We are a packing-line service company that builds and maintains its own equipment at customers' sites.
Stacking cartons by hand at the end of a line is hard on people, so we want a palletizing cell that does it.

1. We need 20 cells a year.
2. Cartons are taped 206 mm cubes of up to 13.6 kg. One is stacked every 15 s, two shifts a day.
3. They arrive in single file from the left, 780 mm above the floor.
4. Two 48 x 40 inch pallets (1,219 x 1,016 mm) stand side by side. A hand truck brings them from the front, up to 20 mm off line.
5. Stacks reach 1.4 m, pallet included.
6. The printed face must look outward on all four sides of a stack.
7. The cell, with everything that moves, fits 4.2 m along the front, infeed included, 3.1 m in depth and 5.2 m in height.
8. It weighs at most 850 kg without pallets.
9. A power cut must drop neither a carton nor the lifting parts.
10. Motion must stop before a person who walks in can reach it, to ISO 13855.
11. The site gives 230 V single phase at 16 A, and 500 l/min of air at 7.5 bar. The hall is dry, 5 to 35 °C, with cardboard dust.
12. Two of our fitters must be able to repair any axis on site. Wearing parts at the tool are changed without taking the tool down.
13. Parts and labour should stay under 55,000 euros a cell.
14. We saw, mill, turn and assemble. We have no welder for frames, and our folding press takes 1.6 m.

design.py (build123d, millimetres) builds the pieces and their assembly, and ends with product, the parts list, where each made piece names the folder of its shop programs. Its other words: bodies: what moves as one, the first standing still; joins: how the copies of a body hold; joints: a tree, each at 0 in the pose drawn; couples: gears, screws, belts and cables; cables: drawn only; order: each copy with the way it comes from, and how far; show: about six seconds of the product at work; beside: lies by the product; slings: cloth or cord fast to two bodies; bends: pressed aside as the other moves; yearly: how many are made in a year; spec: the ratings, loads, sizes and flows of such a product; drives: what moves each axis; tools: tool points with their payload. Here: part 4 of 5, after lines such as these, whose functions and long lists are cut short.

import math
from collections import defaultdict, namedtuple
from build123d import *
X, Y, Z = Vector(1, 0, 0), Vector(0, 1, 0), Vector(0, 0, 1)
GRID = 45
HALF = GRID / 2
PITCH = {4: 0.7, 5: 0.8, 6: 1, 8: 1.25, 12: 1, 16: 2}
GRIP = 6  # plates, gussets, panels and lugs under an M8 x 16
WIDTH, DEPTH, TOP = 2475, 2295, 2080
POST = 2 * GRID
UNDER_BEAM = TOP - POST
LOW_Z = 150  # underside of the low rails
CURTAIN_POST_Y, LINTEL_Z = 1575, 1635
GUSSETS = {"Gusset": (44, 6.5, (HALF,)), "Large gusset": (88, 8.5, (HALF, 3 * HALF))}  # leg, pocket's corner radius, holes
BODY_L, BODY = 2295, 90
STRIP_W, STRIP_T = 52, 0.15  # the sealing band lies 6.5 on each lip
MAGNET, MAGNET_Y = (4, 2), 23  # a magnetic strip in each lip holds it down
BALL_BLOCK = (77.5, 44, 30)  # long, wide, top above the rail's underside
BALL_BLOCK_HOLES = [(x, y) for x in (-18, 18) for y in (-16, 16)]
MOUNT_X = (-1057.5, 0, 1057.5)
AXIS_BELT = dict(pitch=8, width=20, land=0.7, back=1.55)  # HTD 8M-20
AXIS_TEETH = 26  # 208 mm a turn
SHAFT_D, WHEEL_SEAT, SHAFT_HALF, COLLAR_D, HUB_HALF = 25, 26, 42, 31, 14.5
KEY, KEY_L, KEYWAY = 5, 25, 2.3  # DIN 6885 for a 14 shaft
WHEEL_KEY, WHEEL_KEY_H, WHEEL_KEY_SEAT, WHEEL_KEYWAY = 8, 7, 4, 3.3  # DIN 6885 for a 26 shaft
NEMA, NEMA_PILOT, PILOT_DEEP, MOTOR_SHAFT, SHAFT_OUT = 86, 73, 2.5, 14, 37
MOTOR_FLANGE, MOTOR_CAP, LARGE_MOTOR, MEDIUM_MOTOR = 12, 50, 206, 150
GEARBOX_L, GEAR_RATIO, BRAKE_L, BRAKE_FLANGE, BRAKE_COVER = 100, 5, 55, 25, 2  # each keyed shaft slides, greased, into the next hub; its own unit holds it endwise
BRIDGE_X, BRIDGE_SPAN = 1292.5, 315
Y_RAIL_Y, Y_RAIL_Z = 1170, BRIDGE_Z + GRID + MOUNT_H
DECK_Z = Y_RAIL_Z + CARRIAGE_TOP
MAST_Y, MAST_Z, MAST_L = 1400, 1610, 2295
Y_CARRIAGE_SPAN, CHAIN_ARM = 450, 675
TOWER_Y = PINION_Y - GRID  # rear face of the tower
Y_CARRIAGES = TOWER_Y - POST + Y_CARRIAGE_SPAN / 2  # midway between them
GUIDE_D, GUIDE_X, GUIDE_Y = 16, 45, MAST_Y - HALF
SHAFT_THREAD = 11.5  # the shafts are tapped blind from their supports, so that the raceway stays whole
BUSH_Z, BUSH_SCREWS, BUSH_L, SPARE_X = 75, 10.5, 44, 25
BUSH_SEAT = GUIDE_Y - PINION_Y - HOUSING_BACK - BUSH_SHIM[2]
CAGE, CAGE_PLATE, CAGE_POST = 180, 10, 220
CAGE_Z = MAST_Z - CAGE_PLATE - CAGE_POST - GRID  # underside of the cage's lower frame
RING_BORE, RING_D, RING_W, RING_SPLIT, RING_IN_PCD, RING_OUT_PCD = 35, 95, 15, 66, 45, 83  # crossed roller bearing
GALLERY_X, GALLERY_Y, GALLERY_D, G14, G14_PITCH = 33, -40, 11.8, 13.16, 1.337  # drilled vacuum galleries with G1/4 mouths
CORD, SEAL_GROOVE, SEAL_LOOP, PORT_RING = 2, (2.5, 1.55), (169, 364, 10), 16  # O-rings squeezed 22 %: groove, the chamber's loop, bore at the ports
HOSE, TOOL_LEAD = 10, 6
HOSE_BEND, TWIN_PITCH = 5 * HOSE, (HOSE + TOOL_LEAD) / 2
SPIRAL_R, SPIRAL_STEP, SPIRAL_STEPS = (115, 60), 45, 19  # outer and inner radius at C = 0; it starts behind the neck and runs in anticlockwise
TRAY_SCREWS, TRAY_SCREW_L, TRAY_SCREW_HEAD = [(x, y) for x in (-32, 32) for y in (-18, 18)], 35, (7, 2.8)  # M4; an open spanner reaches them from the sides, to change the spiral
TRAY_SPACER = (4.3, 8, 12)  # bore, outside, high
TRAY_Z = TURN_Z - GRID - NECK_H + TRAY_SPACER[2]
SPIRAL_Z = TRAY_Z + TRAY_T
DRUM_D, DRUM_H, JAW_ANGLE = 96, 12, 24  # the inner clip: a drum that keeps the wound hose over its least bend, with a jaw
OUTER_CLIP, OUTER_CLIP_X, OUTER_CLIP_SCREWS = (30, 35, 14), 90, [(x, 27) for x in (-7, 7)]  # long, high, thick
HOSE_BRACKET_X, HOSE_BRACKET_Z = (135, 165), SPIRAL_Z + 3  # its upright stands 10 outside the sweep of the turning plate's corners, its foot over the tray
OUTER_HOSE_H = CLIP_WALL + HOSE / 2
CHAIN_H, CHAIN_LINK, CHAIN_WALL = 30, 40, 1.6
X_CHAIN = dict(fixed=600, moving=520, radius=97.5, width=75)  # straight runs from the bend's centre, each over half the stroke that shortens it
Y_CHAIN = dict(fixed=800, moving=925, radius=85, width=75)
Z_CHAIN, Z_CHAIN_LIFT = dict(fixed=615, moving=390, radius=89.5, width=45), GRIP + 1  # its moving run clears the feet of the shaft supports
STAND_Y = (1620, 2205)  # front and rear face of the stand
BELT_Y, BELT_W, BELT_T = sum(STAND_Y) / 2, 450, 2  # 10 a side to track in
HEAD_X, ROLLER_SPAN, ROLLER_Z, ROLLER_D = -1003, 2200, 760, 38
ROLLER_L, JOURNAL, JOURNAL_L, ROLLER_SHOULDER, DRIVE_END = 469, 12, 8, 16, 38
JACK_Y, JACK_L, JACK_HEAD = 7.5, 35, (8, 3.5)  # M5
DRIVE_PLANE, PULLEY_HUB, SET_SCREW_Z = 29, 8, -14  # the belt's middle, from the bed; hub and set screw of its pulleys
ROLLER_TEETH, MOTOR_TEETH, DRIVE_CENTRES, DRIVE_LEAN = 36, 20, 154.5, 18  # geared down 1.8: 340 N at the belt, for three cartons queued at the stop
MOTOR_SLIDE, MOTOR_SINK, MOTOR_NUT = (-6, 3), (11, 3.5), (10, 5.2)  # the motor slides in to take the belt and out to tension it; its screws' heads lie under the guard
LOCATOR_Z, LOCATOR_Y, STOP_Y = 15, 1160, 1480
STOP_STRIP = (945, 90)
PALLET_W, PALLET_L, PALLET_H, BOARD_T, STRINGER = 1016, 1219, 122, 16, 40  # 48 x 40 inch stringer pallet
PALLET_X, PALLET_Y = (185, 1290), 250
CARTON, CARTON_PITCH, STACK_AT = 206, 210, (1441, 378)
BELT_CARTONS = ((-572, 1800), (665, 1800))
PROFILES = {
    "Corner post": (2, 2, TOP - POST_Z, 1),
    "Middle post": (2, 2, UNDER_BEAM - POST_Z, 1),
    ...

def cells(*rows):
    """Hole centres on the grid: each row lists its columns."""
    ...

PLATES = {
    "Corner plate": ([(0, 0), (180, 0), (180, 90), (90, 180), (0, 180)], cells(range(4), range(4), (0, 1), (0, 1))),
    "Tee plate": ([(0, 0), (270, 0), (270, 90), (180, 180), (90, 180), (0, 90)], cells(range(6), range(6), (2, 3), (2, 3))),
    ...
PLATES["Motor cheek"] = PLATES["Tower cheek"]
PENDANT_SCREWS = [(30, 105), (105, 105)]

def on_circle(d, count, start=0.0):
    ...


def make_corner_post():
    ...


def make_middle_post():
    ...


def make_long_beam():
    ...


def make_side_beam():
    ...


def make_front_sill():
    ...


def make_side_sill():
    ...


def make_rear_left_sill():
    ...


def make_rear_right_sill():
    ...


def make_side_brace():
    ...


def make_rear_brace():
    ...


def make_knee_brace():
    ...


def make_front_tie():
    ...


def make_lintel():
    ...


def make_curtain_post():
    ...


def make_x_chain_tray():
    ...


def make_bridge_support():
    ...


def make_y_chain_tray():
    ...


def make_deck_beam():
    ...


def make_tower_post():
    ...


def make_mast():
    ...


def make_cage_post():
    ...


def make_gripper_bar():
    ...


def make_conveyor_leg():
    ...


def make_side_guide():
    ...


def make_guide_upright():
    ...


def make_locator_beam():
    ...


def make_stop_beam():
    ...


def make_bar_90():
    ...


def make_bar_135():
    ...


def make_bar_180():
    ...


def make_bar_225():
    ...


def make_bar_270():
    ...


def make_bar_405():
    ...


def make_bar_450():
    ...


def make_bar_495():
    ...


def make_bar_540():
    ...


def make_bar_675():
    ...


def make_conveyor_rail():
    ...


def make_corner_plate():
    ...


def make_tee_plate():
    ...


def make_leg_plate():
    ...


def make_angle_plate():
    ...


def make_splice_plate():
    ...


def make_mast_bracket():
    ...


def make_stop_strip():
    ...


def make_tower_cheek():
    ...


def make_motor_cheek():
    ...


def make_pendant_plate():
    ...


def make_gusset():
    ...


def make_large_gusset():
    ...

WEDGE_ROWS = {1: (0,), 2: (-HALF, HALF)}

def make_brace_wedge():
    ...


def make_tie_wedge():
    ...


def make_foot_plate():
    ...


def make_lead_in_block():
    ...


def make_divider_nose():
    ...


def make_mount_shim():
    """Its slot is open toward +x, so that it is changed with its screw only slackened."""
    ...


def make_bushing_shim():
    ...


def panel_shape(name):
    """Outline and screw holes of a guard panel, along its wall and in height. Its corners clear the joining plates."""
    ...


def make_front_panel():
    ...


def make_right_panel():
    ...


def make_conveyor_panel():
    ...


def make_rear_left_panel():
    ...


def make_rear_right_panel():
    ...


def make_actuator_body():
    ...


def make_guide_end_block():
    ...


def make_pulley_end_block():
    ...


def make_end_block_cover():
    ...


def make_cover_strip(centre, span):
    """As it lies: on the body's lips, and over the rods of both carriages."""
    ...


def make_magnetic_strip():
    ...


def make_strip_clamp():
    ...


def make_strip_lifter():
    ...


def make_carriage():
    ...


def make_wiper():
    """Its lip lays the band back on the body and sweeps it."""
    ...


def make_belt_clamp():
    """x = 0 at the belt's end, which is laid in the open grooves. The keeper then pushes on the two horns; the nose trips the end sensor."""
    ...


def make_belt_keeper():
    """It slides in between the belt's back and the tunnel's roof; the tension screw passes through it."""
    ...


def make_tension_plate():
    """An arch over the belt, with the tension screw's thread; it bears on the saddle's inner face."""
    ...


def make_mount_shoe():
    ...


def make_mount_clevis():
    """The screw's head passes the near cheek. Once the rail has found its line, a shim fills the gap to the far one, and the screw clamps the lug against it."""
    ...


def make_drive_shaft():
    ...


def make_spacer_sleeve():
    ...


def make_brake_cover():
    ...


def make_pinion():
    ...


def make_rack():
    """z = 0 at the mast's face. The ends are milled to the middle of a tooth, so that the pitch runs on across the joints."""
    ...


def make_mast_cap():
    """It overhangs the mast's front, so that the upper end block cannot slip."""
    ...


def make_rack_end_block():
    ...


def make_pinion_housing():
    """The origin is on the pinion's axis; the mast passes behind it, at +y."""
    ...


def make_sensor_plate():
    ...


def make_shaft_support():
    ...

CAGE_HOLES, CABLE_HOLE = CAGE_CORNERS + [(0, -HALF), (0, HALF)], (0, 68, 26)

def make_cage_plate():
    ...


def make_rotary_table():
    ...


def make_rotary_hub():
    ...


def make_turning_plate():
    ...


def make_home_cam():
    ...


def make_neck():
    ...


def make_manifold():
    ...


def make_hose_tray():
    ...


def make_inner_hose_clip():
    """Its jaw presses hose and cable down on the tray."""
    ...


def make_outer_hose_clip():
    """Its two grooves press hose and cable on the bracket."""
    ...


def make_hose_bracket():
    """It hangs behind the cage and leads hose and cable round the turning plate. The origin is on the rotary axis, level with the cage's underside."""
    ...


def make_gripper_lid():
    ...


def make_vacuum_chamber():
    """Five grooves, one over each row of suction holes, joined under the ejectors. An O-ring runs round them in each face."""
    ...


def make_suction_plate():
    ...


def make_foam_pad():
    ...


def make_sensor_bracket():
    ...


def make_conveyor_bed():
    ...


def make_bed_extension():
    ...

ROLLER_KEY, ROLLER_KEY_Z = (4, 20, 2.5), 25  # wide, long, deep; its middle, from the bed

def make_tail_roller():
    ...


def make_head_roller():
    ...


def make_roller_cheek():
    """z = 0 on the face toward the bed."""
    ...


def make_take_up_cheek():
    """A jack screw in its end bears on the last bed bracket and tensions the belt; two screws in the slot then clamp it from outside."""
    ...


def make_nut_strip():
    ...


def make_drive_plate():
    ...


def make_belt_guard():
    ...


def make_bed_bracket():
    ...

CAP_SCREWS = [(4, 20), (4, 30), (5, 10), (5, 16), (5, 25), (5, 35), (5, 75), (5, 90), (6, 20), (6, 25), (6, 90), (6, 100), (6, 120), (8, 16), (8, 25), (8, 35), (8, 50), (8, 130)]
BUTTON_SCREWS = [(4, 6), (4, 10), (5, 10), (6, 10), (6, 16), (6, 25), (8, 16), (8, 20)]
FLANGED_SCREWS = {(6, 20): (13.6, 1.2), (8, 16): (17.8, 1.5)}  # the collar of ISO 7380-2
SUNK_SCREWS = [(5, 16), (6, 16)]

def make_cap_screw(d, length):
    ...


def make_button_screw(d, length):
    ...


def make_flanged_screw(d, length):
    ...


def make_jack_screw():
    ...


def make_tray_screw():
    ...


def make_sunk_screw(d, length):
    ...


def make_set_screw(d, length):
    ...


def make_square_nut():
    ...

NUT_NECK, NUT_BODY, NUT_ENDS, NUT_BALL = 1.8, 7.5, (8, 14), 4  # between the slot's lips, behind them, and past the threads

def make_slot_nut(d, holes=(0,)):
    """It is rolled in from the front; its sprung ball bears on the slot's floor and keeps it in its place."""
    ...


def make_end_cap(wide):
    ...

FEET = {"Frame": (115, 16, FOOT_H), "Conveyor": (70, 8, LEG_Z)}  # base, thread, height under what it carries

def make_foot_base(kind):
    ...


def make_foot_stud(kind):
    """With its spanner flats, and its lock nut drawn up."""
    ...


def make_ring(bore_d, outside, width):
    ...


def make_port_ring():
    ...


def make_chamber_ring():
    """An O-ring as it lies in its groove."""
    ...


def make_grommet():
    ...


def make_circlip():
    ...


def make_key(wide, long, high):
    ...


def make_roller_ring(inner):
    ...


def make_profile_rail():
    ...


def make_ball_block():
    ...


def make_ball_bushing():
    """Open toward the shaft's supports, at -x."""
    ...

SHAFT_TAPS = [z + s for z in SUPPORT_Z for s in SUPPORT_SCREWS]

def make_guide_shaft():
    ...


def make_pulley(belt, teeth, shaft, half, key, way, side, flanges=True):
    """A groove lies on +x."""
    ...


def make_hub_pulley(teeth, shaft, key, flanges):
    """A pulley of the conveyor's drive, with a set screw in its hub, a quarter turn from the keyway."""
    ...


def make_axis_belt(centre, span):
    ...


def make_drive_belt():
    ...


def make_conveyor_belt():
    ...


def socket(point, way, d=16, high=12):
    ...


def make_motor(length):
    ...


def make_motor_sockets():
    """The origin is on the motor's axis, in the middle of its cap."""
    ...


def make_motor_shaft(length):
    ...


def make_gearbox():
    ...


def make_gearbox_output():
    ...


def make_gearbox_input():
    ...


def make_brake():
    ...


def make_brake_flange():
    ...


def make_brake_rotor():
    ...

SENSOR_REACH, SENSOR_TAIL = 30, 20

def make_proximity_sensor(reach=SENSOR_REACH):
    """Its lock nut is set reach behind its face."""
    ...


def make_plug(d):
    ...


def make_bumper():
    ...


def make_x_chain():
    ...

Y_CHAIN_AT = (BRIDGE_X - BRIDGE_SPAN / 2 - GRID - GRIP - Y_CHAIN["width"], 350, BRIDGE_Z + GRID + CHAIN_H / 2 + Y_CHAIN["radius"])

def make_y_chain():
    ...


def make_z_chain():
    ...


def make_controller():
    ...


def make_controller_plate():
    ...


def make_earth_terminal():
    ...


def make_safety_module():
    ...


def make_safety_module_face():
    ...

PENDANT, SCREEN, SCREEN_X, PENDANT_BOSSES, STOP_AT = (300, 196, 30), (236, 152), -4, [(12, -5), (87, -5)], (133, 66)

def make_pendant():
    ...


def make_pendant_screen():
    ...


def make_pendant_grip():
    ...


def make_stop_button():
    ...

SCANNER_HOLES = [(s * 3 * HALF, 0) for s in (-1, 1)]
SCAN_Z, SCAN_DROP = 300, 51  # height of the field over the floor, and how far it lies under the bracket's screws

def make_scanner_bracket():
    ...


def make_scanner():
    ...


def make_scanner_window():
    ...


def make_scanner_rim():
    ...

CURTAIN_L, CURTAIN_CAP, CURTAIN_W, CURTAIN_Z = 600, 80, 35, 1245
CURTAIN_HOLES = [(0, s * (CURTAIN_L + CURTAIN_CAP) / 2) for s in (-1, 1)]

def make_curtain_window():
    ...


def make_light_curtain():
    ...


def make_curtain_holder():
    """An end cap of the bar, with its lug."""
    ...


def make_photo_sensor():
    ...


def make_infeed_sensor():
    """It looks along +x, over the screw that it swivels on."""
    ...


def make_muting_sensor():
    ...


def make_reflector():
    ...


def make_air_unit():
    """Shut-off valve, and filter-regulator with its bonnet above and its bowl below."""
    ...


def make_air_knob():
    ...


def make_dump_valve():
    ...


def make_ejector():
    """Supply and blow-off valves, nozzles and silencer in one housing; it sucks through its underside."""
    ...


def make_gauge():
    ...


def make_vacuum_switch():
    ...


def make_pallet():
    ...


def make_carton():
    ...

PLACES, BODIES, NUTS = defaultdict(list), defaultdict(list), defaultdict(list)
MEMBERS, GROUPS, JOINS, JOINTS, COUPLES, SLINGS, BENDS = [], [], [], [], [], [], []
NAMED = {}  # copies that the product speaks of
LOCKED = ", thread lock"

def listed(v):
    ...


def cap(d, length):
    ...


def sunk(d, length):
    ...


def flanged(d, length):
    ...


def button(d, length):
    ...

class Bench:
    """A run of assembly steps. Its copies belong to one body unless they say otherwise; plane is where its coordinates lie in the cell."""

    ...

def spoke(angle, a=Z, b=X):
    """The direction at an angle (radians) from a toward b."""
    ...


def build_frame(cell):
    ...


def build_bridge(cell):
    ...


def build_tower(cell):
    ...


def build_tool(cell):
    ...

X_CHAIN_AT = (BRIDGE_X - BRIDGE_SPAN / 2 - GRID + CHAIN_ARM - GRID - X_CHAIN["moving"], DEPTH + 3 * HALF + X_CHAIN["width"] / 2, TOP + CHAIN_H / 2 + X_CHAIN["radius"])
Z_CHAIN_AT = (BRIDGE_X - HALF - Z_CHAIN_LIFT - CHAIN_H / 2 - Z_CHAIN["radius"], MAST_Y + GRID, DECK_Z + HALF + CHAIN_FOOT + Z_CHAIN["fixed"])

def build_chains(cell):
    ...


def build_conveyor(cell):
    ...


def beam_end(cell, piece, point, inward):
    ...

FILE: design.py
def build_station(cell):
    beam_z, stop_z = LOCATOR_Z + GRID, LOCATOR_Z + POST
    for x, inward in ((POST, X), (WIDTH - POST, -X)):
        centre = x + inward.X * (GRIP + HALF)
        hangers = (LOCATOR_Y + GRID, STOP_Y + 2 * GRID - 10)
        for y in hangers:
            cell.plate("Splice plate", (x, y, LOW_Z - POST), Z, Y, inward, [(7 * HALF, HALF), (5 * HALF, 3 * HALF)])
        cell.member("Locator beam", (centre, LOCATOR_Y, beam_z), Y, Z, inward)
        cell.bolts([(x + inward.X * GRIP, y + k * HALF, beam_z + HALF) for y in hangers for k in (1, 3)], -inward)
        beam_end(cell, "Lead-in block", (centre, LOCATOR_Y, beam_z), inward)
    cell.member("Stop beam", (POST + GRIP, STOP_Y + HALF, stop_z + HALF), X, Z, -Y)
    divider = (PALLET_X[0] + PALLET_W + PALLET_X[1]) / 2
    cell.member("Locator beam", (divider, STOP_Y - 8 * GRID, beam_z), Y, Z, -Y, 500)
    beam_end(cell, "Divider nose", (divider, STOP_Y - 8 * GRID, beam_z), X)
    for x in (POST + GRIP + HALF, divider, WIDTH - POST - GRIP - HALF):
        cell.gusset((x, STOP_Y + GRID, stop_z), Y, Z, way=Z)
    cell.gusset((divider, STOP_Y, stop_z), -Y, Z, way=Z)  # with the one behind the stop beam, it keeps the divider square when a pallet meets its nose
    for x in (divider - 30 - STOP_STRIP[0], divider + 30):
        cell.plate("Stop strip", (x, STOP_Y, LOW_Z - STOP_STRIP[1]), X, Z, -Y, cells((), (1, 10, 19)))
    for s in (-1, 1):
        x = divider - 25 + s * 3 * HALF
        cell.member("Bar 135", (x, STOP_Y + HALF, LOW_Z), Z, Y, Z)
        for k in (-1, 1):
            cell.gusset((x + k * HALF, STOP_Y + HALF, LOW_Z), X * k, Z, way=Z)
        cell.device(["Photo sensor"], (x + s * HALF, STOP_Y + HALF, LOW_Z + 115), -Z, X * s)


def build_guards(cell):
    right = WIDTH - POST
    cell.member("Curtain post", (GRID, CURTAIN_POST_Y + HALF, LOW_Z + POST), Z, Y, -X)
    for x in (HALF, 3 * HALF):
        cell.gusset((x, CURTAIN_POST_Y, LINTEL_Z), -Y, -Z)
        cell.gusset((x, CURTAIN_POST_Y, LOW_Z + POST), -Y, Z)
    for y, out in ((CURTAIN_POST_Y + GRID, Y), (DEPTH - POST, -Y)):
        bar = cell.within((HALF, y, CURTAIN_Z), -X, out)
        bar.step([bar.copy("Light curtain"), bar.copy("Curtain window"), *[bar.copy("Curtain holder", Pos(*p, 0)) for p in CURTAIN_HOLES]], X, 120)
        bar.bolts([(*p, 0) for p in CURTAIN_HOLES], Z)
    for piece, corner, u, out in (("Front panel", 0, Y, -X), ("Conveyor panel", 0, Y, -X), ("Front panel", WIDTH, Y, X), ("Right panel", WIDTH, Y, X), ("Rear left panel", DEPTH, X, Y), ("Rear right panel", DEPTH, X, Y)):
        origin = Z.cross(u) * corner * (1 if u == X else -1)
        cell.flat(piece, origin, u, Z, out)
        cell.bolts([origin + u * s + Z * z for s, z in panel_shape(piece)[1]], out, flanged(8, 16))
    for x, inward, piece in ((POST, X, "Muting sensor"), (right, -X, "Reflector")):  # two beams across the pallet opening, 26 or more clear of the pallets' way
        for y in (3 * GRID, GRID):
            cell.member("Bar 180", (x + inward.X * HALF, y + HALF, LOW_Z - POST), Z, Y, inward)
            for z in (LOW_Z + HALF, LOW_Z + 3 * HALF):
                cell.gusset((x, y, z), inward, -Y, way=inward)
            cell.device([piece], (x + inward.X * GRID, y + HALF, 135), Z.cross(inward), inward)
    bar_z = SCAN_Z + SCAN_DROP
    cell.member("Bar 180", (-GRID, -HALF, bar_z), X, Z, -Y)  # across the left front post, 50 clear of the pallets' way
    for x in (HALF, 3 * HALF):
        cell.gusset((x, 0, bar_z + HALF), -Y, Z)
    cell.device(["Scanner bracket", "Safety scanner", "Scanner window", "Scanner rim"], (GRID, -GRID, bar_z), X, -Y, SCANNER_HOLES)  # its window looks down, so that the field lies level
    arm_z = 1500
    cell.member("Bar 180", (-2 * POST, HALF, arm_z + HALF), X, Z, -X)
    for z, up in ((arm_z, -Z), (arm_z + GRID, Z)):  # the pair takes a blow on the stop button
        cell.gusset((0, HALF, z), -X, up)
    cell.plate("Pendant plate", (-160, 0, arm_z), X, Z, -Y)
    pendant = cell.within((-160 + PENDANT_SCREWS[0][0] - PENDANT_BOSSES[0][0], -2 * GRIP, arm_z + PENDANT_SCREWS[0][1] - PENDANT_BOSSES[0][1]), X, -Y)
    pendant.step([pendant.copy(p) for p in ("Pendant", "Pendant screen", "Pendant grip")] + [pendant.copy("Stop button", Pos(*STOP_AT, PENDANT[2]))], Z)
    pendant.screws(cap(6, 20), [(*p, -2 * GRIP) for p in PENDANT_BOSSES], -Z)


def load_cell(cell):
    pallets = [cell.put("Pallet", Pos(x, PALLET_Y, 0), -Y, PALLET_L + PALLET_Y) for x in PALLET_X]
    NAMED["pallets"] = pallets
    below = {}
    for layer, columns, rows in ((0, range(3), range(5)), (1, (1, 2), (3, 4))):
        spots = [(i, j) for i in columns for j in rows]
        cartons = cell.step([cell.copy("Carton", Pos(STACK_AT[0] + i * CARTON_PITCH, STACK_AT[1] + j * CARTON_PITCH, PALLET_H + layer * CARTON)) for i, j in spots], Z, 50)
        JOINS.extend([carton, below.get(spot, pallets[1]), "rests"] for carton, spot in zip(cartons, spots))
        below = dict(zip(spots, cartons))
    for p in BELT_CARTONS:
        JOINS.append([cell.put("Carton", Pos(*p, ROLLER_Z + ROLLER_D / 2 + BELT_T), Z, 50), "Conveyor belt-1", "rests"])


def assembly_order(cell):
    """Slot nuts are put into their profiles first, where their balls keep them; then come the groups, and then the cell."""
    lengths = {name: (plane.x_dir, size[2]) for name, plane, size in MEMBERS}
    loaded = [{"group": f"{name} with nuts", "steps": [{"put": [name]}, {"put": nuts, "from": listed(lengths[name][0]), "travel": lengths[name][1] + 20}]} for name, nuts in NUTS.items()]
    for step in [s for group in GROUPS for s in group["steps"]] + cell.steps:
        step["put"] = [f"@{name} with nuts" if name in NUTS else name for name in step["put"]]
    return loaded + GROUPS + cell.steps


def copies(piece, shape):
    return [place * shape for place in PLACES[piece]]


CELL = Bench("frame")
for stage in (build_frame, build_conveyor, build_station, build_guards, build_bridge, build_tower, build_tool, build_chains, load_cell):
    stage(CELL)


if __name__ == "__main__":
    assembly = Compound(children=[
        *copies("Corner post", make_corner_post()),  # Corner post
        *copies("Foot plate", make_foot_plate()),  # Foot plate
        *copies("Cap screw M8x25", make_cap_screw(8, 25)),  # Cap screw M8x25
        *copies("Frame foot base", make_foot_base("Frame")),  # Frame foot base
        *copies("Frame foot stud", make_foot_stud("Frame")),  # Frame foot stud
        *copies("Front sill", make_front_sill()),  # Front sill
        *copies("Middle post", make_middle_post()),  # Middle post
        *copies("Side sill", make_side_sill()),  # Side sill
        *copies("Rear left sill", make_rear_left_sill()),  # Rear left sill
        *copies("Rear right sill", make_rear_right_sill()),  # Rear right sill
        *copies("Side beam", make_side_beam()),  # Side beam
        *copies("Long beam", make_long_beam()),  # Long beam
        *copies("Corner plate", make_corner_plate()),  # Corner plate
        *copies("Double slot nut M8", make_slot_nut(8, WEDGE_ROWS[2])),  # Double slot nut M8
        *copies("Button screw M8x16", make_button_screw(8, 16)),  # Button screw M8x16
        *copies("Large gusset", make_large_gusset()),  # Large gusset
        *copies("Tee plate", make_tee_plate()),  # Tee plate
        *copies("Gusset", make_gusset()),  # Gusset
        *copies("Slot nut M8", make_slot_nut(8)),  # Slot nut M8
        *copies("Side brace", make_side_brace()),  # Side brace
        *copies("Brace wedge", make_brace_wedge()),  # Brace wedge
        *copies("Cap screw M8x16", make_cap_screw(8, 16)),  # Cap screw M8x16
        *copies("Knee brace", make_knee_brace()),  # Knee brace
        *copies("Rear brace", make_rear_brace()),  # Rear brace
        *copies("Front tie", make_front_tie()),  # Front tie
        *copies("Tie wedge", make_tie_wedge()),  # Tie wedge
        *copies("Lintel", make_lintel()),  # Lintel
        *copies("Conveyor rail", make_conveyor_rail()),  # Conveyor rail
        *copies("Conveyor leg", make_conveyor_leg()),  # Conveyor leg
        *copies("Conveyor foot base", make_foot_base("Conveyor")),  # Conveyor foot base
        *copies("Conveyor foot stud", make_foot_stud("Conveyor")),  # Conveyor foot stud
        *copies("Cap screw M8x50", make_cap_screw(8, 50)),  # Cap screw M8x50
        *copies("Bar 405", make_bar_405()),  # Bar 405
        *copies("Bar 675", make_bar_675()),  # Bar 675
        *copies("Bar 540", make_bar_540()),  # Bar 540
        *copies("Bar 495", make_bar_495()),  # Bar 495
        *copies("Conveyor bed", make_conveyor_bed()),  # Conveyor bed
        *copies("Bed extension", make_bed_extension()),  # Bed extension
        *copies("Drive plate", make_drive_plate()),  # Drive plate
        *copies("Bearing 6001 outer ring", make_ring(17.6, 28, 8)),  # Bearing 6001 outer ring
        *copies("Bearing 6001 inner ring", make_ring(12, 17.1, 8)),  # Bearing 6001 inner ring
        *copies("Button screw M6x10", make_button_screw(6, 10)),  # Button screw M6x10
        *copies("Head roller", make_head_roller()),  # Head roller
        *copies("Roller cheek", make_roller_cheek()),  # Roller cheek
        *copies("Take-up cheek", make_take_up_cheek()),  # Take-up cheek
        *copies("Jack screw, thread lock", make_jack_screw()),  # Jack screw, thread lock
        *copies("Nut strip", make_nut_strip()),  # Nut strip
        *copies("Flanged screw M6x20", make_flanged_screw(6, 20)),  # Flanged screw M6x20
        *copies("Tail roller", make_tail_roller()),  # Tail roller
        *copies("Bed bracket", make_bed_bracket()),  # Bed bracket
        *copies("Conveyor belt", make_conveyor_belt()),  # Conveyor belt
        *copies("Medium motor", make_motor(MEDIUM_MOTOR)),  # Medium motor
        *copies("Medium motor shaft", make_motor_shaft(MEDIUM_MOTOR)),  # Medium motor shaft
        *copies("Medium motor sockets", make_motor_sockets()),  # Medium motor sockets
        *copies("Cap screw M6x20", make_cap_screw(6, 20)),  # Cap screw M6x20
        *copies("Button screw M6x25", make_button_screw(6, 25)),  # Button screw M6x25
        *copies("Square nut M6", make_square_nut()),  # Square nut M6
        *copies("Key 4x20", make_key(*ROLLER_KEY[:2], ROLLER_KEY[0])),  # Key 4x20
        *copies("Roller pulley", make_hub_pulley(ROLLER_TEETH, JOURNAL, ROLLER_KEY[0], False)),  # Roller pulley
        *copies("Set screw M5x6, thread lock", make_set_screw(5, 6)),  # Set screw M5x6, thread lock
        *copies("Motor pulley", make_hub_pulley(MOTOR_TEETH, MOTOR_SHAFT, KEY, True)),  # Motor pulley
        *copies("Drive belt", make_drive_belt()),  # Drive belt
        *copies("Belt guard", make_belt_guard()),  # Belt guard
        *copies("Cap screw M4x30", make_cap_screw(4, 30)),  # Cap screw M4x30
        *copies("Leg plate", make_leg_plate()),  # Leg plate
        *copies("Guide upright", make_guide_upright()),  # Guide upright
        *copies("Side guide", make_side_guide()),  # Side guide
        *copies("End cap", make_end_cap(1)),  # End cap
        *copies("Bar 135", make_bar_135()),  # Bar 135
        *copies("Bar 270", make_bar_270()),  # Bar 270
        *copies("Angle plate", make_angle_plate()),  # Angle plate
        *copies("Bar 450", make_bar_450()),  # Bar 450
        *copies("Photo sensor", make_photo_sensor()),  # Photo sensor
        *copies("Infeed muting sensor", make_infeed_sensor()),  # Infeed muting sensor
        *copies("Controller", make_controller()),  # Controller
        *copies("Controller back plate", make_controller_plate()),  # Controller back plate
        *copies("Safety module", make_safety_module()),  # Safety module
        *copies("Safety module face", make_safety_module_face()),  # Safety module face
        *copies("Air service unit", make_air_unit()),  # Air service unit
        *copies("Shut-off knob", make_air_knob()),  # Shut-off knob
        *copies("Dump valve", make_dump_valve()),  # Dump valve
        *copies("Earth terminal", make_earth_terminal()),  # Earth terminal
        *copies("Splice plate", make_splice_plate()),  # Splice plate
        *copies("Locator beam", make_locator_beam()),  # Locator beam
        *copies("Lead-in block", make_lead_in_block()),  # Lead-in block
        *copies("Divider nose", make_divider_nose()),  # Divider nose
        *copies("Button screw M8x20", make_button_screw(8, 20)),  # Button screw M8x20
        *copies("Stop beam", make_stop_beam()),  # Stop beam
        *copies("Stop strip", make_stop_strip()),  # Stop strip
        *copies("Curtain post", make_curtain_post()),  # Curtain post
        *copies("Light curtain", make_light_curtain()),  # Light curtain
        *copies("Curtain window", make_curtain_window()),  # Curtain window
        *copies("Curtain holder", make_curtain_holder()),  # Curtain holder
        *copies("Front panel", make_front_panel()),  # Front panel
        *copies("Flanged screw M8x16", make_flanged_screw(8, 16)),  # Flanged screw M8x16
        *copies("Conveyor panel", make_conveyor_panel()),  # Conveyor panel
        *copies("Right panel", make_right_panel()),  # Right panel
        *copies("Rear left panel", make_rear_left_panel()),  # Rear left panel
        *copies("Rear right panel", make_rear_right_panel()),  # Rear right panel
        *copies("Bar 180", make_bar_180()),  # Bar 180
        *copies("Muting sensor", make_muting_sensor()),  # Muting sensor
        *copies("Reflector", make_reflector()),  # Reflector
        *copies("Scanner bracket", make_scanner_bracket()),  # Scanner bracket
        *copies("Safety scanner", make_scanner()),  # Safety scanner
        *copies("Scanner window", make_scanner_window()),  # Scanner window
        *copies("Scanner rim", make_scanner_rim()),  # Scanner rim
        *copies("Pendant plate", make_pendant_plate()),  # Pendant plate
        *copies("Pendant", make_pendant()),  # Pendant
        *copies("Pendant screen", make_pendant_screen()),  # Pendant screen
        *copies("Pendant grip", make_pendant_grip()),  # Pendant grip
        *copies("Stop button", make_stop_button()),  # Stop button
        *copies("Mount clevis", make_mount_clevis()),  # Mount clevis
        *copies("Actuator body", make_actuator_body()),  # Actuator body
        *copies("Magnetic strip", make_magnetic_strip()),  # Magnetic strip
        *copies("Profile rail", make_profile_rail()),  # Profile rail
        *copies("Cap screw M5x16", make_cap_screw(5, 16)),  # Cap screw M5x16
        *copies("Ball block", make_ball_block()),  # Ball block
        *copies("Carriage", make_carriage()),  # Carriage
        *copies("Button screw M5x10", make_button_screw(5, 10)),  # Button screw M5x10
        *copies("Belt clamp", make_belt_clamp()),  # Belt clamp
        *copies("Tension plate", make_tension_plate()),  # Tension plate
        *copies("Belt keeper", make_belt_keeper()),  # Belt keeper
        *copies("Cap screw M5x90, thread lock", make_cap_screw(5, 90)),  # Cap screw M5x90, thread lock
        *copies("Strip lifter", make_strip_lifter()),  # Strip lifter
        *copies("Cap screw M5x35, thread lock", make_cap_screw(5, 35)),  # Cap screw M5x35, thread lock
        *copies("Wiper", make_wiper()),  # Wiper
        *copies("Pulley end block", make_pulley_end_block()),  # Pulley end block
        *copies("Bumper", make_bumper()),  # Bumper
        *copies("Bearing 6005 outer ring", make_ring(32.5, 47, 12)),  # Bearing 6005 outer ring
        *copies("Bearing 6005 inner ring", make_ring(25, 32, 12)),  # Bearing 6005 inner ring
        *copies("Spacer sleeve", make_spacer_sleeve()),  # Spacer sleeve
        *copies("Axis pulley", make_pulley(AXIS_BELT, AXIS_TEETH, WHEEL_SEAT, HUB_HALF, WHEEL_KEY, WHEEL_KEYWAY, -1)),  # Axis pulley
        *copies("Drive shaft", make_drive_shaft()),  # Drive shaft
        *copies("Key 8x25", make_key(WHEEL_KEY, KEY_L, WHEEL_KEY_H)),  # Key 8x25
        *copies("Circlip", make_circlip()),  # Circlip
        *copies("Proximity sensor", make_proximity_sensor()),  # Proximity sensor
        *copies("Port plug", make_plug(12)),  # Port plug
        *copies("Cap screw M8x130", make_cap_screw(8, 130)),  # Cap screw M8x130
        *copies("X belt", make_axis_belt(BRIDGE_X - WIDTH / 2, BRIDGE_SPAN)),  # X belt
        *copies("X cover strip", make_cover_strip(BRIDGE_X - WIDTH / 2, BRIDGE_SPAN)),  # X cover strip
        *copies("Y cover strip", make_cover_strip(Y_CARRIAGES - Y_RAIL_Y, Y_CARRIAGE_SPAN)),  # Y cover strip
        *copies("Strip clamp", make_strip_clamp()),  # Strip clamp
        *copies("Button screw M4x10", make_button_screw(4, 10)),  # Button screw M4x10
        *copies("Button screw M4x6", make_button_screw(4, 6)),  # Button screw M4x6
        *copies("End block cover", make_end_block_cover()),  # End block cover
        *copies("Mount shoe", make_mount_shoe()),  # Mount shoe
        *copies("Mount shim", make_mount_shim()),  # Mount shim
        *copies("Brake cover", make_brake_cover()),  # Brake cover
        *copies("Cap screw M6x90", make_cap_screw(6, 90)),  # Cap screw M6x90
        *copies("Cap screw M6x100", make_cap_screw(6, 100)),  # Cap screw M6x100
        *copies("Cap screw M8x35", make_cap_screw(8, 35)),  # Cap screw M8x35
        *copies("Large motor", make_motor(LARGE_MOTOR)),  # Large motor
        *copies("Large motor shaft", make_motor_shaft(LARGE_MOTOR)),  # Large motor shaft
        *copies("Large motor sockets", make_motor_sockets()),  # Large motor sockets
        *copies("Bridge support", make_bridge_support()),  # Bridge support
        *copies("Y chain tray", make_y_chain_tray()),  # Y chain tray
        *copies("X chain tray", make_x_chain_tray()),  # X chain tray
        *copies("X drag chain", make_x_chain()),  # X drag chain
        *copies("Guide end block", make_guide_end_block()),  # Guide end block
        *copies("Y belt", make_axis_belt(Y_CARRIAGES - Y_RAIL_Y, Y_CARRIAGE_SPAN)),  # Y belt
        *copies("Deck beam", make_deck_beam()),  # Deck beam
        *copies("Bar 225", make_bar_225()),  # Bar 225
        *copies("Tower post", make_tower_post()),  # Tower post
        *copies("Tower cheek", make_tower_cheek()),  # Tower cheek
        *copies("Motor cheek", make_motor_cheek()),  # Motor cheek
        *copies("Mast", make_mast()),  # Mast
        *copies("Rack", make_rack()),  # Rack
        *copies("Cap screw M5x75, thread lock", make_cap_screw(5, 75)),  # Cap screw M5x75, thread lock
        *copies("Cap screw M5x25, thread lock", make_cap_screw(5, 25)),  # Cap screw M5x25, thread lock
        *copies("Shaft support", make_shaft_support()),  # Shaft support
        *copies("Guide shaft", make_guide_shaft()),  # Guide shaft
        *copies("Slot nut M5", make_slot_nut(5)),  # Slot nut M5
        *copies("Ball bushing", make_ball_bushing()),  # Ball bushing
        *copies("Bushing shim", make_bushing_shim()),  # Bushing shim
        *copies("Pinion housing", make_pinion_housing()),  # Pinion housing
        *copies("Pinion", make_pinion()),  # Pinion
        *copies("Sensor plate", make_sensor_plate()),  # Sensor plate
        *copies("Button screw M6x16", make_button_screw(6, 16)),  # Button screw M6x16
        *copies("Short proximity sensor", make_proximity_sensor(GRIP)),  # Short proximity sensor
        *copies("Cap screw M6x25", make_cap_screw(6, 25)),  # Cap screw M6x25
        *copies("Rack end block", make_rack_end_block()),  # Rack end block
        *copies("Mast cap", make_mast_cap()),  # Mast cap
        *copies("Gearbox", make_gearbox()),  # Gearbox
        *copies("Gearbox output", make_gearbox_output()),  # Gearbox output
        *copies("Gearbox input", make_gearbox_input()),  # Gearbox input
        *copies("Brake", make_brake()),  # Brake
        *copies("Brake flange", make_brake_flange()),  # Brake flange
        *copies("Brake rotor", make_brake_rotor()),  # Brake rotor
        *copies("Cap screw M6x200", make_cap_screw(6, 200)),  # Cap screw M6x200
        *copies("Cage plate", make_cage_plate()),  # Cage plate
        *copies("Grommet", make_grommet()),  # Grommet
        *copies("Rotary table", make_rotary_table()),  # Rotary table
        *copies("Roller bearing outer ring", make_roller_ring(False)),  # Roller bearing outer ring
        *copies("Roller bearing inner ring", make_roller_ring(True)),  # Roller bearing inner ring
        *copies("Cap screw M4x20, thread lock", make_cap_screw(4, 20)),  # Cap screw M4x20, thread lock
        *copies("Rotary hub", make_rotary_hub()),  # Rotary hub
        *copies("Rotary gearbox", make_gearbox()),  # Rotary gearbox
        *copies("Rotary gearbox output", make_gearbox_output()),  # Rotary gearbox output
        *copies("Rotary gearbox input", make_gearbox_input()),  # Rotary gearbox input
        *copies("Cap screw M6x120", make_cap_screw(6, 120)),  # Cap screw M6x120
        *copies("Bar 90", make_bar_90()),  # Bar 90
        *copies("Cage post", make_cage_post()),  # Cage post
        *copies("Sensor bracket", make_sensor_bracket()),  # Sensor bracket
        *copies("Turning plate", make_turning_plate()),  # Turning plate
        *copies("Home cam", make_home_cam()),  # Home cam
        *copies("Countersunk screw M5x16, thread lock", make_sunk_screw(5, 16)),  # Countersunk screw M5x16, thread lock
        *copies("Gripper bar", make_gripper_bar()),  # Gripper bar
        *copies("Wide end cap", make_end_cap(2)),  # Wide end cap
        *copies("Neck", make_neck()),  # Neck
        *copies("Manifold", make_manifold()),  # Manifold
        *copies("Tray spacer", make_ring(*TRAY_SPACER)),  # Tray spacer
        *copies("Hose tray", make_hose_tray()),  # Hose tray
        *copies("Inner hose clip", make_inner_hose_clip()),  # Inner hose clip
        *copies("Hexagon screw M4x35", make_tray_screw()),  # Hexagon screw M4x35
        *copies("Vacuum gauge", make_gauge()),  # Vacuum gauge
        *copies("Vacuum switch", make_vacuum_switch()),  # Vacuum switch
        *copies("Gripper lid", make_gripper_lid()),  # Gripper lid
        *copies("Port O-ring", make_port_ring()),  # Port O-ring
        *copies("Ejector", make_ejector()),  # Ejector
        *copies("Cap screw M5x10, thread lock", make_cap_screw(5, 10)),  # Cap screw M5x10, thread lock
        *copies("Countersunk screw M6x16, thread lock", make_sunk_screw(6, 16)),  # Countersunk screw M6x16, thread lock

        *copies("Vacuum chamber", make_vacuum_chamber()),  # Vacuum chamber
        *copies("Chamber O-ring", make_chamber_ring()),  # Chamber O-ring
        *copies("Suction plate", make_suction_plate()),  # Suction plate
        *copies("Foam pad", make_foam_pad()),  # Foam pad
        *copies("Hose bracket", make_hose_bracket()),  # Hose bracket
        *copies("Outer hose clip", make_outer_hose_clip()),  # Outer hose clip
        *copies("Y drag chain", make_y_chain()),  # Y drag chain
        *copies("Z drag chain", make_z_chain()),  # Z drag chain
        *copies("Mast bracket", make_mast_bracket()),  # Mast bracket
        *copies("Pallet", make_pallet()),  # Pallet
        *copies("Carton", make_carton()),  # Carton
    ])


# ======================================================================== the product

BLUE, DARK, BARE, BLACK = "#4680ad anodised aluminium", "#1e1e20 anodised aluminium", "aluminium", "black plastic"


def made(material, finish, *names):
    return {name: {"folder": name.lower().replace(" ", "_").replace("-", "_"), "material": material, "finish": finish} for name in names}


def bought(what, material, finish, grams, *threads, **more):
    return {"bought": what, "material": material, "finish": finish, "grams": grams, **({"threads": list(threads)} if threads else {}), **more}


def thread(male, d, start, end, pitch=None):
    return {"male": male, "d": d, "pitch": pitch or PITCH[d], "from": list(start), "to": list(end)}


def motor_pieces(size, what, case, rotor):
    return {f"{size} motor": bought(what, "aluminium", "black paint", case), f"{size} motor shaft": bought(what, "steel", "steel", rotor), f"{size} motor sockets": bought(what, "brass", "nickel", 50)}


def gearbox_pieces(name, finish):
    what = f"planetary gearbox NEMA 34, {GEAR_RATIO}:1, 50 N m, keyed shaft 14"
    return {name: bought(what, "aluminium", finish, 1500), f"{name} output": bought(what, "steel", "steel", 700), f"{name} input": bought(what, "steel", "steel", 200)}


def foot_pieces(kind, kg, grams, stud):
    base, d, high = FEET[kind]
    what = f"levelling foot M{d} with lock nut, base {base}, {kg} kg"
    return {f"{kind} foot base": bought(what, "PA6-GF30", BLACK, grams), f"{kind} foot stud": bought(what, "mild steel", "zinc steel", stud, thread(True, d, (0, 0, high), (0, 0, high + 2.5 * d)))}


RAIL, SLEWING, BRAKE = f"profile rail and carriage 20, standard, {BODY_L - 2} long, 17.8 kN", "crossed roller bearing 35 x 95 x 15 with mounting holes, sealed, static 22.3 kN", "spring-applied brake NEMA 34, 8 N m, 24 V 20 W"
CONTROLLER, SAFETY = "motion controller 230 V 1500 W with fused inlet and mains switch, four 48 V 10 A step-servo drives, 24 V 5 A I/O, quick stop and safe torque off", "safety relay module 24 V, two channels, PL e, with muting and a delayed output"
TEACH, SCANNER, CURTAIN = "teach pendant 24 V, 10 inch touchscreen, with emergency stop button", "safety laser scanner 24 V, 270 degrees, 4 m, with bracket", "safety light curtain 24 V, 600 high, type 4, with holder"
AIR = "air service unit G1/4: lockable shut-off valve and filter-regulator, 10 bar, 1500 l/min"
INDUCTIVE = "inductive proximity sensor M12 x 1, flush, 4 mm on steel and aluminium, 24 V, PNP, "

PIECES = {
    **made("aluminium 6063-T6", BLUE, *PROFILES, "Actuator body", "Carriage"),
    **made("aluminium 6063-T6", DARK, "Shaft support", "Bed bracket"),
    **made("aluminium 6061-T6", BLUE, *PLATES, *GUSSETS, "Brace wedge", "Tie wedge", "Foot plate", "Guide end block", "Pulley end block", "End block cover", "Strip clamp", "Mount shoe", "Mount clevis",
           "Rack end block", "Mast cap", "Pinion housing", "Sensor plate", "Cage plate", "Rotary table", "Turning plate", "Home cam", "Sensor bracket", "Hose bracket"),
    **made("aluminium 6061-T6", BARE, "Stop strip", "Lead-in block", "Divider nose", "Belt clamp", "Belt keeper", "Spacer sleeve", "Brake cover", "Neck", "Manifold", "Gripper lid", "Suction plate", "Roller cheek", "Take-up cheek"),
    **made("aluminium 6061-T6", DARK, "Vacuum chamber", "Drive plate"),
    **made("steel C45", "steel", "Drive shaft", "Rotary hub", "Pinion"),
    **made("steel C45", "#4a7aa5 blued steel", "Rack"),
    **made("free-cutting steel 11SMnPb30", "zinc steel", "Head roller", "Tail roller"),
    **made("mild steel S235", "zinc steel", "Nut strip", "Tension plate"),
    **made("stainless steel 304", "stainless steel", "Conveyor bed", "Bed extension", "Mount shim", "Bushing shim"),
    **made("PC", "clear", "Front panel", "Right panel", "Conveyor panel", "Rear left panel", "Rear right panel", "Hose tray"),
    **made("acetal (POM)", BLACK, "Wiper", "Strip lifter"),
    **made("PA12", BLACK, "Belt guard"),
    **made("PA12", "#d8d8d8 plastic", "Inner hose clip", "Outer hose clip"),
    **made("foam", "black foam", "Foam pad"),
    **{cap(*size): {"bought": "ISO4762 M%dx%d" % size, "finish": "blackened steel"} for size in CAP_SCREWS},
    cap(6, 200): bought("long socket cap screw M6 x 200, grade 12.9, for drive stacks", "alloy steel", "blackened steel", 47, thread(True, 6, (0, 0, -170), (0, 0, -200))),
    "Set screw M5x6" + LOCKED: {"bought": "ISO4026 M5x6"},
    "Jack screw" + LOCKED: {"bought": f"ISO4017 M5x{JACK_L}", "finish": "zinc steel"},
    **{flanged(d, n): bought(f"button head screw with collar, ISO 7380-2, M{d} x {n}", "alloy steel", "blackened steel", d + 1, thread(True, d, (0, 0, 0), (0, 0, -n))) for d, n in FLANGED_SCREWS},
    "Square nut M6": bought("square nut DIN 557 M6", "mild steel", "zinc steel", 2.9, thread(False, 6, (0, 0, 0), (0, 0, MOTOR_NUT[1]))),
    **{f"{axis} cover strip": bought(f"sealing band for linear modules, {STRIP_W} x {STRIP_T}, hardened chromium steel 1.4028", "hardened steel", "steel", 153, flexible=True) for axis in "XY"},
    "Magnetic strip": bought(f"self-adhesive flexible magnet, strip {MAGNET[0]} x {MAGNET[1]}", "rubber-bonded ferrite magnet", "black rubber", 66),
    "Port O-ring": {"bought": f"ORING {PORT_RING}x{CORD}"},
    "Chamber O-ring": bought(f"O-ring 330 x {CORD}, NBR 70", "rubber", "black rubber", 4),
    "Grommet": bought(f"rubber grommet for a {CABLE_HOLE[2]} mm hole, bore 20, {CAGE_PLATE} mm panel", "rubber", "black rubber", 5),
    "Tray spacer": bought(f"aluminium round spacer M4 x {TRAY_SPACER[2]}, plain, outside {TRAY_SPACER[1]}", "aluminium", BARE, 1.2),
    f"Hexagon screw M4x{TRAY_SCREW_L}": {"bought": f"ISO4017 M4x{TRAY_SCREW_L}", "finish": "zinc steel"},
    "Earth terminal": bought("earth terminal for profile, slot 10, with a toothed foot that cuts through the anodising, 6 mm2", "brass", "nickel", 30),
    **{button(*size): {"bought": "ISO7380 M%dx%d" % size, "finish": "blackened steel"} for size in BUTTON_SCREWS},
    **{sunk(*size): {"bought": "ISO10642 M%dx%d" % size, "finish": "zinc steel"} for size in SUNK_SCREWS},
    **{f"Slot nut M{d}": bought(f"T-slot nut for profile, slot 10, M{d}, drop-in with ball, steel", "mild steel", "zinc steel", 17.7, thread(False, d, (0, 0, NUT_NECK), (0, 0, -NUT_BODY))) for d in (5, 8)},
    "Double slot nut M8": bought("T-slot nut for profile, slot 10, two M8 at 45, drop-in with ball, steel", "mild steel", "zinc steel", 50, *[thread(False, 8, (x, 0, NUT_NECK), (x, 0, -NUT_BODY)) for x in WEDGE_ROWS[2]]),
    "End cap": bought("end cap for profile 45 x 45", "PA6-GF30", BLACK, 8),
    "Wide end cap": bought("end cap for profile 45 x 90", "PA6-GF30", BLACK, 16),
    **foot_pieces("Frame", 1500, 180, 215), **foot_pieces("Conveyor", 200, 55, 28),
    **{f"Bearing {size} {ring} ring": {"bought": f"BEARING {size}"} for size in (6005, 6001) for ring in ("outer", "inner")},
    "Circlip": bought("bore circlip DIN 472 47 x 1.75, groove 49.5 x 1.85", "spring steel", "blackened steel", 7.5),
    "Key 8x25": bought("parallel key DIN6885 A 8 x 7 x 25, steel C45", "steel C45", "steel", 10.2),
    "Key 4x20": bought("parallel key DIN6885 A 4 x 4 x 20, steel C45", "steel C45", "steel", 2.4),
    "Roller bearing outer ring": bought(SLEWING, "bearing steel", "steel", 371),
    "Roller bearing inner ring": bought(SLEWING, "bearing steel", "steel", 249, *[thread(False, 4, (*p, 0), (*p, RING_W)) for p in on_circle(RING_IN_PCD, 8)]),
    "Profile rail": bought(RAIL, "hardened steel", "steel", 5070),
    "Ball block": bought(RAIL, "hardened steel", "steel", 300, *[thread(False, 5, (*p, BALL_BLOCK[2]), (*p, BALL_BLOCK[2] - 7)) for p in BALL_BLOCK_HOLES]),
    "Ball bushing": bought("open linear ball bushing 16 in aluminium block, 1 kN", "aluminium", BLUE, 170,
                           *[thread(False, 6, (0, y, s * BUSH_SCREWS), (0, y + 13, s * BUSH_SCREWS)) for s in (-1, 1) for y in [-BUSH_SEAT]]),
    "Guide shaft": bought(f"hardened and ground guide shaft 16 h6 x {MAST_L}, tapped M5 blind from one side", "hardened shaft steel", "chrome", 3590,
                          *[thread(False, 5, (-GUIDE_D / 2, 0, z), (SHAFT_THREAD - GUIDE_D / 2, 0, z)) for z in SHAFT_TAPS]),
    "Axis pulley": bought(f"timing pulley HTD 8M, {AXIS_TEETH} teeth, 20 mm belt, finish-bored {WHEEL_SEAT} H7, keyway {WHEEL_KEY}", "steel C45", "steel", 480),
    "Roller pulley": bought(f"hub pulley for 5M belt, {ROLLER_TEETH} teeth, bore {JOURNAL}, keyed, no flanges", "aluminium", BARE, 120, thread(False, 5, (0, JOURNAL / 2, SET_SCREW_Z), (0, JOURNAL / 2 + 7.5, SET_SCREW_Z))),
    "Motor pulley": bought(f"hub pulley for 5M belt, {MOTOR_TEETH} teeth, bore {MOTOR_SHAFT}, keyed", "aluminium", BARE, 40, thread(False, 5, (0, MOTOR_SHAFT / 2, SET_SCREW_Z), (0, MOTOR_SHAFT / 2 + 7.5, SET_SCREW_Z))),
    **{name: bought("timing belt HTD 8M, 8 mm pitch, 20 wide, steel cords, open", "rubber", "black rubber", 620) for name in ("X belt", "Y belt")},
    "Drive belt": bought("timing belt HTD 450-5M-15, endless, 90 teeth", "rubber", "black rubber", 28),
    "Conveyor belt": bought(f"flat conveyor belt {BELT_W} x {BELT_T}, PVC on polyester fabric, with a spiral lace and pin", "rubber", "#d2d2d0 rubber", 4500),
    **motor_pieces("Large", "NEMA 34 step-servo motor with encoder, 48 V 10 A, 8.7 N m, keyed shaft 14", 3500, 2100),
    **motor_pieces("Medium", "NEMA 34 step-servo motor with encoder, 48 V 6 A, 5 N m, keyed shaft 14", 2300, 1250),
    **gearbox_pieces("Gearbox", BLUE), **gearbox_pieces("Rotary gearbox", "black paint"),
    "Brake": bought(BRAKE, "steel", "black paint", 1200), "Brake flange": bought(BRAKE, "aluminium", BARE, 400), "Brake rotor": bought(BRAKE, "steel", "steel", 250),
    "Proximity sensor": bought(INDUCTIVE + "with plug", "brass", "nickel", 30, thread(True, 12, (0, 0, 0), (0, 0, -SENSOR_REACH))),
    "Short proximity sensor": bought(INDUCTIVE + "short, with lead", "brass", "nickel", 18, thread(True, 12, (0, 0, 0), (0, 0, -GRIP))),
    "Port plug": bought("screw plug M12 x 1, pre-coated with thread lock for plastics", "PA6", BLACK, 1, thread(True, 12, (0, 0, 0), (0, 0, -8))),
    "Bumper": bought("rubber bumper 12 x 10 with M4 stud", "rubber", "black rubber", 3, thread(True, 4, (0, 0, 0), (0, 0, -6))),
    **{f"{axis} drag chain": bought(f"drag chain {c['width']} x {CHAIN_H}, with end brackets and strain-relief combs", "PA6-GF30", BLACK, grams, flexible=True) for axis, c, grams in (("X", X_CHAIN, 600), ("Y", Y_CHAIN, 850), ("Z", Z_CHAIN, 400))},
    "Controller": bought(CONTROLLER, "aluminium", "#2b2d30 paint", 8500), "Controller back plate": bought(CONTROLLER, "aluminium", BLUE, 1900),
    "Safety module": bought(SAFETY, "aluminium", BLUE, 600), "Safety module face": bought(SAFETY, "aluminium", "#6f9cc0 paint", 250),
    "Pendant": bought(TEACH, "ABS", "#3f8fd0 plastic", 1400, *[thread(False, 6, (*p, -GRIP), (*p, 10)) for p in PENDANT_BOSSES]),
    "Pendant screen": bought(TEACH, "glass", "#2a2a2c plastic", 300), "Pendant grip": bought(TEACH, "rubber", "black rubber", 50), "Stop button": bought(TEACH, "PA6", "#d8401e plastic", 30),
    "Scanner bracket": bought(SCANNER, "aluminium", "black paint", 250), "Safety scanner": bought(SCANNER, "aluminium", "#d9a520 paint", 750),
    "Scanner window": bought(SCANNER, "PC", BLACK, 150), "Scanner rim": bought(SCANNER, "aluminium", BARE, 50),
    "Light curtain": bought(CURTAIN, "aluminium", "#d9a520 paint", 900), "Curtain window": bought(CURTAIN, "PC", "#2a2a2c plastic", 30),
    "Curtain holder": bought(CURTAIN, "PA6-GF30", "#1c3a80 plastic", 110),
    "Photo sensor": bought("diffuse photoelectric sensor 24 V, PNP, with plug", "ABS", BLACK, 40),
    "Infeed muting sensor": bought("muting sensor 24 V, PNP, diffuse with background suppression to 600 mm, with swivel foot and plug", "ABS", BLACK, 45),
    "Muting sensor": bought("retro-reflective muting sensor 24 V, PNP, 5 m, with plug", "ABS", "#c8c8c8 plastic", 90),
    "Reflector": bought("prism reflector 40 x 95", "acrylic", "#c8c8c8 plastic", 30),
    "Air service unit": bought(AIR, "aluminium", "#d8d8d8 paint", 650), "Shut-off knob": bought(AIR, "PA6", "#c8321e plastic", 25),
    "Dump valve": bought("3/2 bistable dump valve with two solenoids 24 V 2 W, G1/4, 1100 l/min, with silencer", "aluminium", "#d8d8d8 paint", 170),
    "Ejector": bought("multistage vacuum ejector, 6 bar, 227 l/min of air, 85 l/min at -50 kPa, with 24 V supply valve (open without power), blow-off valve and silencer", "aluminium", BARE, 520),
    "Vacuum gauge": bought("vacuum gauge 40, back entry G1/4", "brass", "chrome", 70, thread(True, G14, (0, 0, 0), (0, 0, -10), G14_PITCH)),
    "Vacuum switch": bought("vacuum switch 24 V, G1/4, with display and plug", "ABS", "#c8c8c8 plastic", 60, thread(True, G14, (0, 0, 0), (0, 0, -10), G14_PITCH)),
    "Pallet": bought("stringer pallet 48 x 40 inch", "pine", "#dcb99a wood", 20000, prop=True),
    "Carton": bought(f"filled carton {CARTON} mm", "card", "#94783f card", 4000, prop=True),
}

# ---- Cables and hoses
# All fixed runs are tied to clips in the slots every 300 mm, and every lead ends in a keyed plug or a ferrule; clips and plugs are left out
# Supply: 230 V, 6.5 A to each of the two controllers from a 16 A outlet, fused in its inlet and earthed through its cord; a lead from an earth stud bonds the stand, another the frame.
# Each makes 48 V for four 10 A drives, and 24 V, 5 A for I/O and brakes.
# Controller 1 drives both X motors in step, the Y motor and the conveyor, and serves the pendant. Controller 2 drives both Z motors and C.
# One 12 mm hybrid cable reaches each motor: 4 x 1.5 mm2 for its phases, 2 x 0.5 for a brake, 4 x 0.25 for the sensors' 24 V, 0 V, home and end, and three screened encoder pairs.
# The five brakes (24 V, 0.8 A each; three on controller 1, two on controller 2) and the home and end sensors plug into the sockets of their own axis's motor.
#.
# The tool cable (24 V, 1 A) works both ejectors' valves and reads the vacuum switch.
# Stop button, light curtain and scanner open the two channels of the safety modules, for a stop of category 1: at once all drives ramp down and the X and Y brakes close;
# 0.5 s later the delayed output takes the torque off and closes the Z brakes. The vacuum stays on. The pendant resets the circuit.
# Safety module 1 is wired to controller 1, and a lead of its own, beside the bus, takes the stop signal and both torque-off channels on to controller 2.
# Safety module 2 has the curtain and the two infeed muting sensors. A carton that breaks both crossed beams while the belt runs mutes the curtain until it has left one, 3 s at most.
# Safety module 1 has the scanner and the two beams at the pallet opening: a pallet that stands in them bars the reset.
# The dump valve keeps its position without power, and the ejectors stay open, so a power cut drops no carton. The controller shuts it only with the gripper empty.
# C homes toward the edge of its cam, from the side that the sensor tells.
# Air: 7.5 bar, 450 l/min, through the shut-off unit, the dump valve and the gripper's regulator; 15 m of 10 x 7.5 hose lose 1 bar and leave 6 at the ejectors.
# From the cage to the gripper the hose is PA12, heat-set to its spiral, and the tool cable is of drag chain grade. This length is a wearing part:
# it ends at a push-in union and a plug behind the cage, which are left out
# Between the two clips the whole spiral slides on its tray: it closes by half a turn at C = 180 and opens by half a turn at C = -180.

CABLES = []
MOTOR_LEAD, SENSOR_LEAD = 12, 5
LANES = (0, 13, 26, 39, 49, 58)  # side by side in the chains: the Y, both Z and the C motor, the tool cable, the hose
UNDER_BOXES, BEHIND_FRAME, INSIDE_STAND, OVER_BEAMS = 280, DEPTH + 22, STAND_Y[1] - GRID - 16, TOP + 14  # where the cables run
CROSSING_Y, CROSSING_BEND = Y_RAIL_Y + MOUNT_X[-1] - GRID - 7, 45  # the rearmost lead that crosses the bridge lies just before the rear mounts
UNDER_TRAY, RETURN_X, BESIDE_HOSE = TRAY_Z - 6.5, -18, (9, 3)  # where the hose runs back to its loop behind the ejectors, and the tool cable beside and over it


class Lead:
    """A cable that leaves a socket and sweeps from point to point; coordinates that aren't named stay as they were."""

    def __init__(self, d, socket, body="frame", finish="black rubber"):
        self.through = [[body, *map(listed, socket)]]
        CABLES.append({"d": d, "finish": finish, "through": self.through})

    def via(self, way, on=None, **place):
        body, last, _ = self.through[-1]
        self.through.append([on or body, listed([place.get(axis, value) for axis, value in zip("xyz", last)]), listed(way.normalized())])
        return self

    def into(self, socket):
        self.through.append([self.through[-1][0], listed(socket.at), listed(-socket.way)])


Socket = namedtuple("Socket", "at way")


def sockets_of(piece, points, way, high=12):
    """For each copy, the mouths of its sockets in the cell."""
    return [[Socket(frame.from_local_coords(Vector(p) + way * high), Bench(None, frame).way(way)) for p in points] for frame in map(Plane, PLACES[piece])]


def socket_of(piece, point, way, high=12):
    return [sockets[0] for sockets in sockets_of(piece, [point], way, high)]


def hose(socket, body="frame"):
    return Lead(HOSE, socket, body, "#3a78c8 plastic")


def to_bridge(lead, k):
    """Up behind the rear left post, along under the tray and through the X chain, in lane k."""
    (x, _, z), r = X_CHAIN_AT, X_CHAIN["radius"]
    fixed = x + X_CHAIN["fixed"] + POST
    lead.via(Z, x=60, y=DEPTH + 38.5 + LANES[k], z=420).via(Z, z=UNDER_BEAM - 20).via(X, x=105, z=UNDER_BEAM + 25).via(X, x=fixed).via(Z, x=fixed + 40, z=TOP - 25).via(-X, x=fixed, z=z - r)
    return lead.via(-X, x=x).via(Z, x=x - r, z=z).via(X, x=x + 10, z=z + r + 8).via(X, "bridge", x=x + X_CHAIN["moving"] + 30)


def to_carriage(lead, k):
    """Square across the bridge behind the end of the mast's stroke, tied to both supports; then forward on the left one and through the Y chain."""
    (x, y, z), r, arm = Y_CHAIN_AT, Y_CHAIN["radius"], X_CHAIN_AT[0] + X_CHAIN["moving"]
    right, across, left, bend = arm + 70 + LANES[k], CROSSING_Y + LANES[1] - LANES[k], BRIDGE_X - BRIDGE_SPAN / 2 - 35 + LANES[k], CROSSING_BEND
    to_bridge(lead, k).via(-Y, x=right, y=across + bend).via(-X, x=right - bend, y=across).via(-X, x=left + bend).via(-Y, x=left, y=across - bend)
    lead.via(-Y, y=DEPTH - 600 - LANES[k]).via(-Y, x=x - 3 + LANES[k], y=y + Y_CHAIN["fixed"] + 60, z=z - r)
    return lead.via(-Y, y=y).via(Z, y=y - r, z=z).via(Y, y=y, z=z + r).via(Y, "carriage", y=y + Y_CHAIN["moving"] + 15)


def to_mast(lead, k):
    (x, y, z), r = Z_CHAIN_AT, Z_CHAIN["radius"]
    to_carriage(lead, k).via(Y, y=TOWER_Y + POST - 5, z=DECK_Z - 5 * k).via(Z, x=x - r, y=y - 10 - 12.5 * (5 - k), z=DECK_Z + GRID).via(Z, z=z).via(X, x=x, z=z + r).via(-Z, x=x + r - 3, z=z)
    return lead.via(-Z, "mast", z=z - Z_CHAIN["moving"] - GRID).via(-Z, x=BRIDGE_X - 11 * k, y=MAST_Y + CABLE_HOLE[1], z=z - Z_CHAIN["moving"] - 200)


def to_tool(lead, socket, on_top):
    """Down the hose bracket, through the outer clip, round the spiral, through the inner clip, and under the tray to the ejector. on_top: the cable that rides on the hose."""
    (outer, inner), up, (aside, over) = SPIRAL_R, on_top * TWIN_PITCH, (on_top * v for v in BESIDE_HOSE)
    entry, mouth = (BRIDGE_X + OUTER_CLIP_X + s * OUTER_CLIP[0] / 2 for s in (1, -1))
    behind, held, lying, under = MAST_Y + CAGE / 2 + GRIP + (TOOL_LEAD if on_top else HOSE) / 2, HOSE_BRACKET_Z + OUTER_HOSE_H, SPIRAL_Z + HOSE / 2 + up, UNDER_TRAY + over

    def round_neck(angle, r, z, on=None, inward=0.0, fall=0.0):
        out = spoke(math.radians(angle), X, Y)
        lead.via(Z.cross(out) - out * inward - Z * fall, on, x=BRIDGE_X + r * out.X, y=MAST_Y + r * out.Y, z=z)

    lead.via(X - Z, x=mouth, y=behind + 2 * HOSE - up, z=(CAGE_Z + MAST_Z - up) / 2)  # round the cage's post
    lead.via(-Z, x=entry + HOSE_BEND - up, y=behind, z=CAGE_Z + HALF).via(-Z, z=held + HOSE_BEND).via(-X, x=entry, z=held + up).via(-X, x=mouth)
    for n in range(SPIRAL_STEPS):
        r = outer - (outer - inner) * n / SPIRAL_STEPS
        round_neck(90 + n * SPIRAL_STEP, r, lying, "mast" if n * SPIRAL_STEP < 360 else "tool", (outer - inner) / math.radians(SPIRAL_STEPS * SPIRAL_STEP) / r)
    for angle in (-90 - SPIRAL_STEP, -90 - JAW_ANGLE, -90):
        round_neck(angle, inner, lying)
    round_neck(-45, inner + aside / 2, (lying + under + over) / 2, inward=-aside / inner, fall=(lying - under) / inner)
    round_neck(0, inner + aside, under)
    turn = Vector(BRIDGE_X + RETURN_X + aside, socket.at.Y, under)
    across, middle = socket.at - turn, (socket.at + turn) / 2
    lead.via(Y, x=turn.X, y=turn.Y).via(across, x=middle.X, y=middle.Y + across.length / 2, z=middle.Z).into(socket)
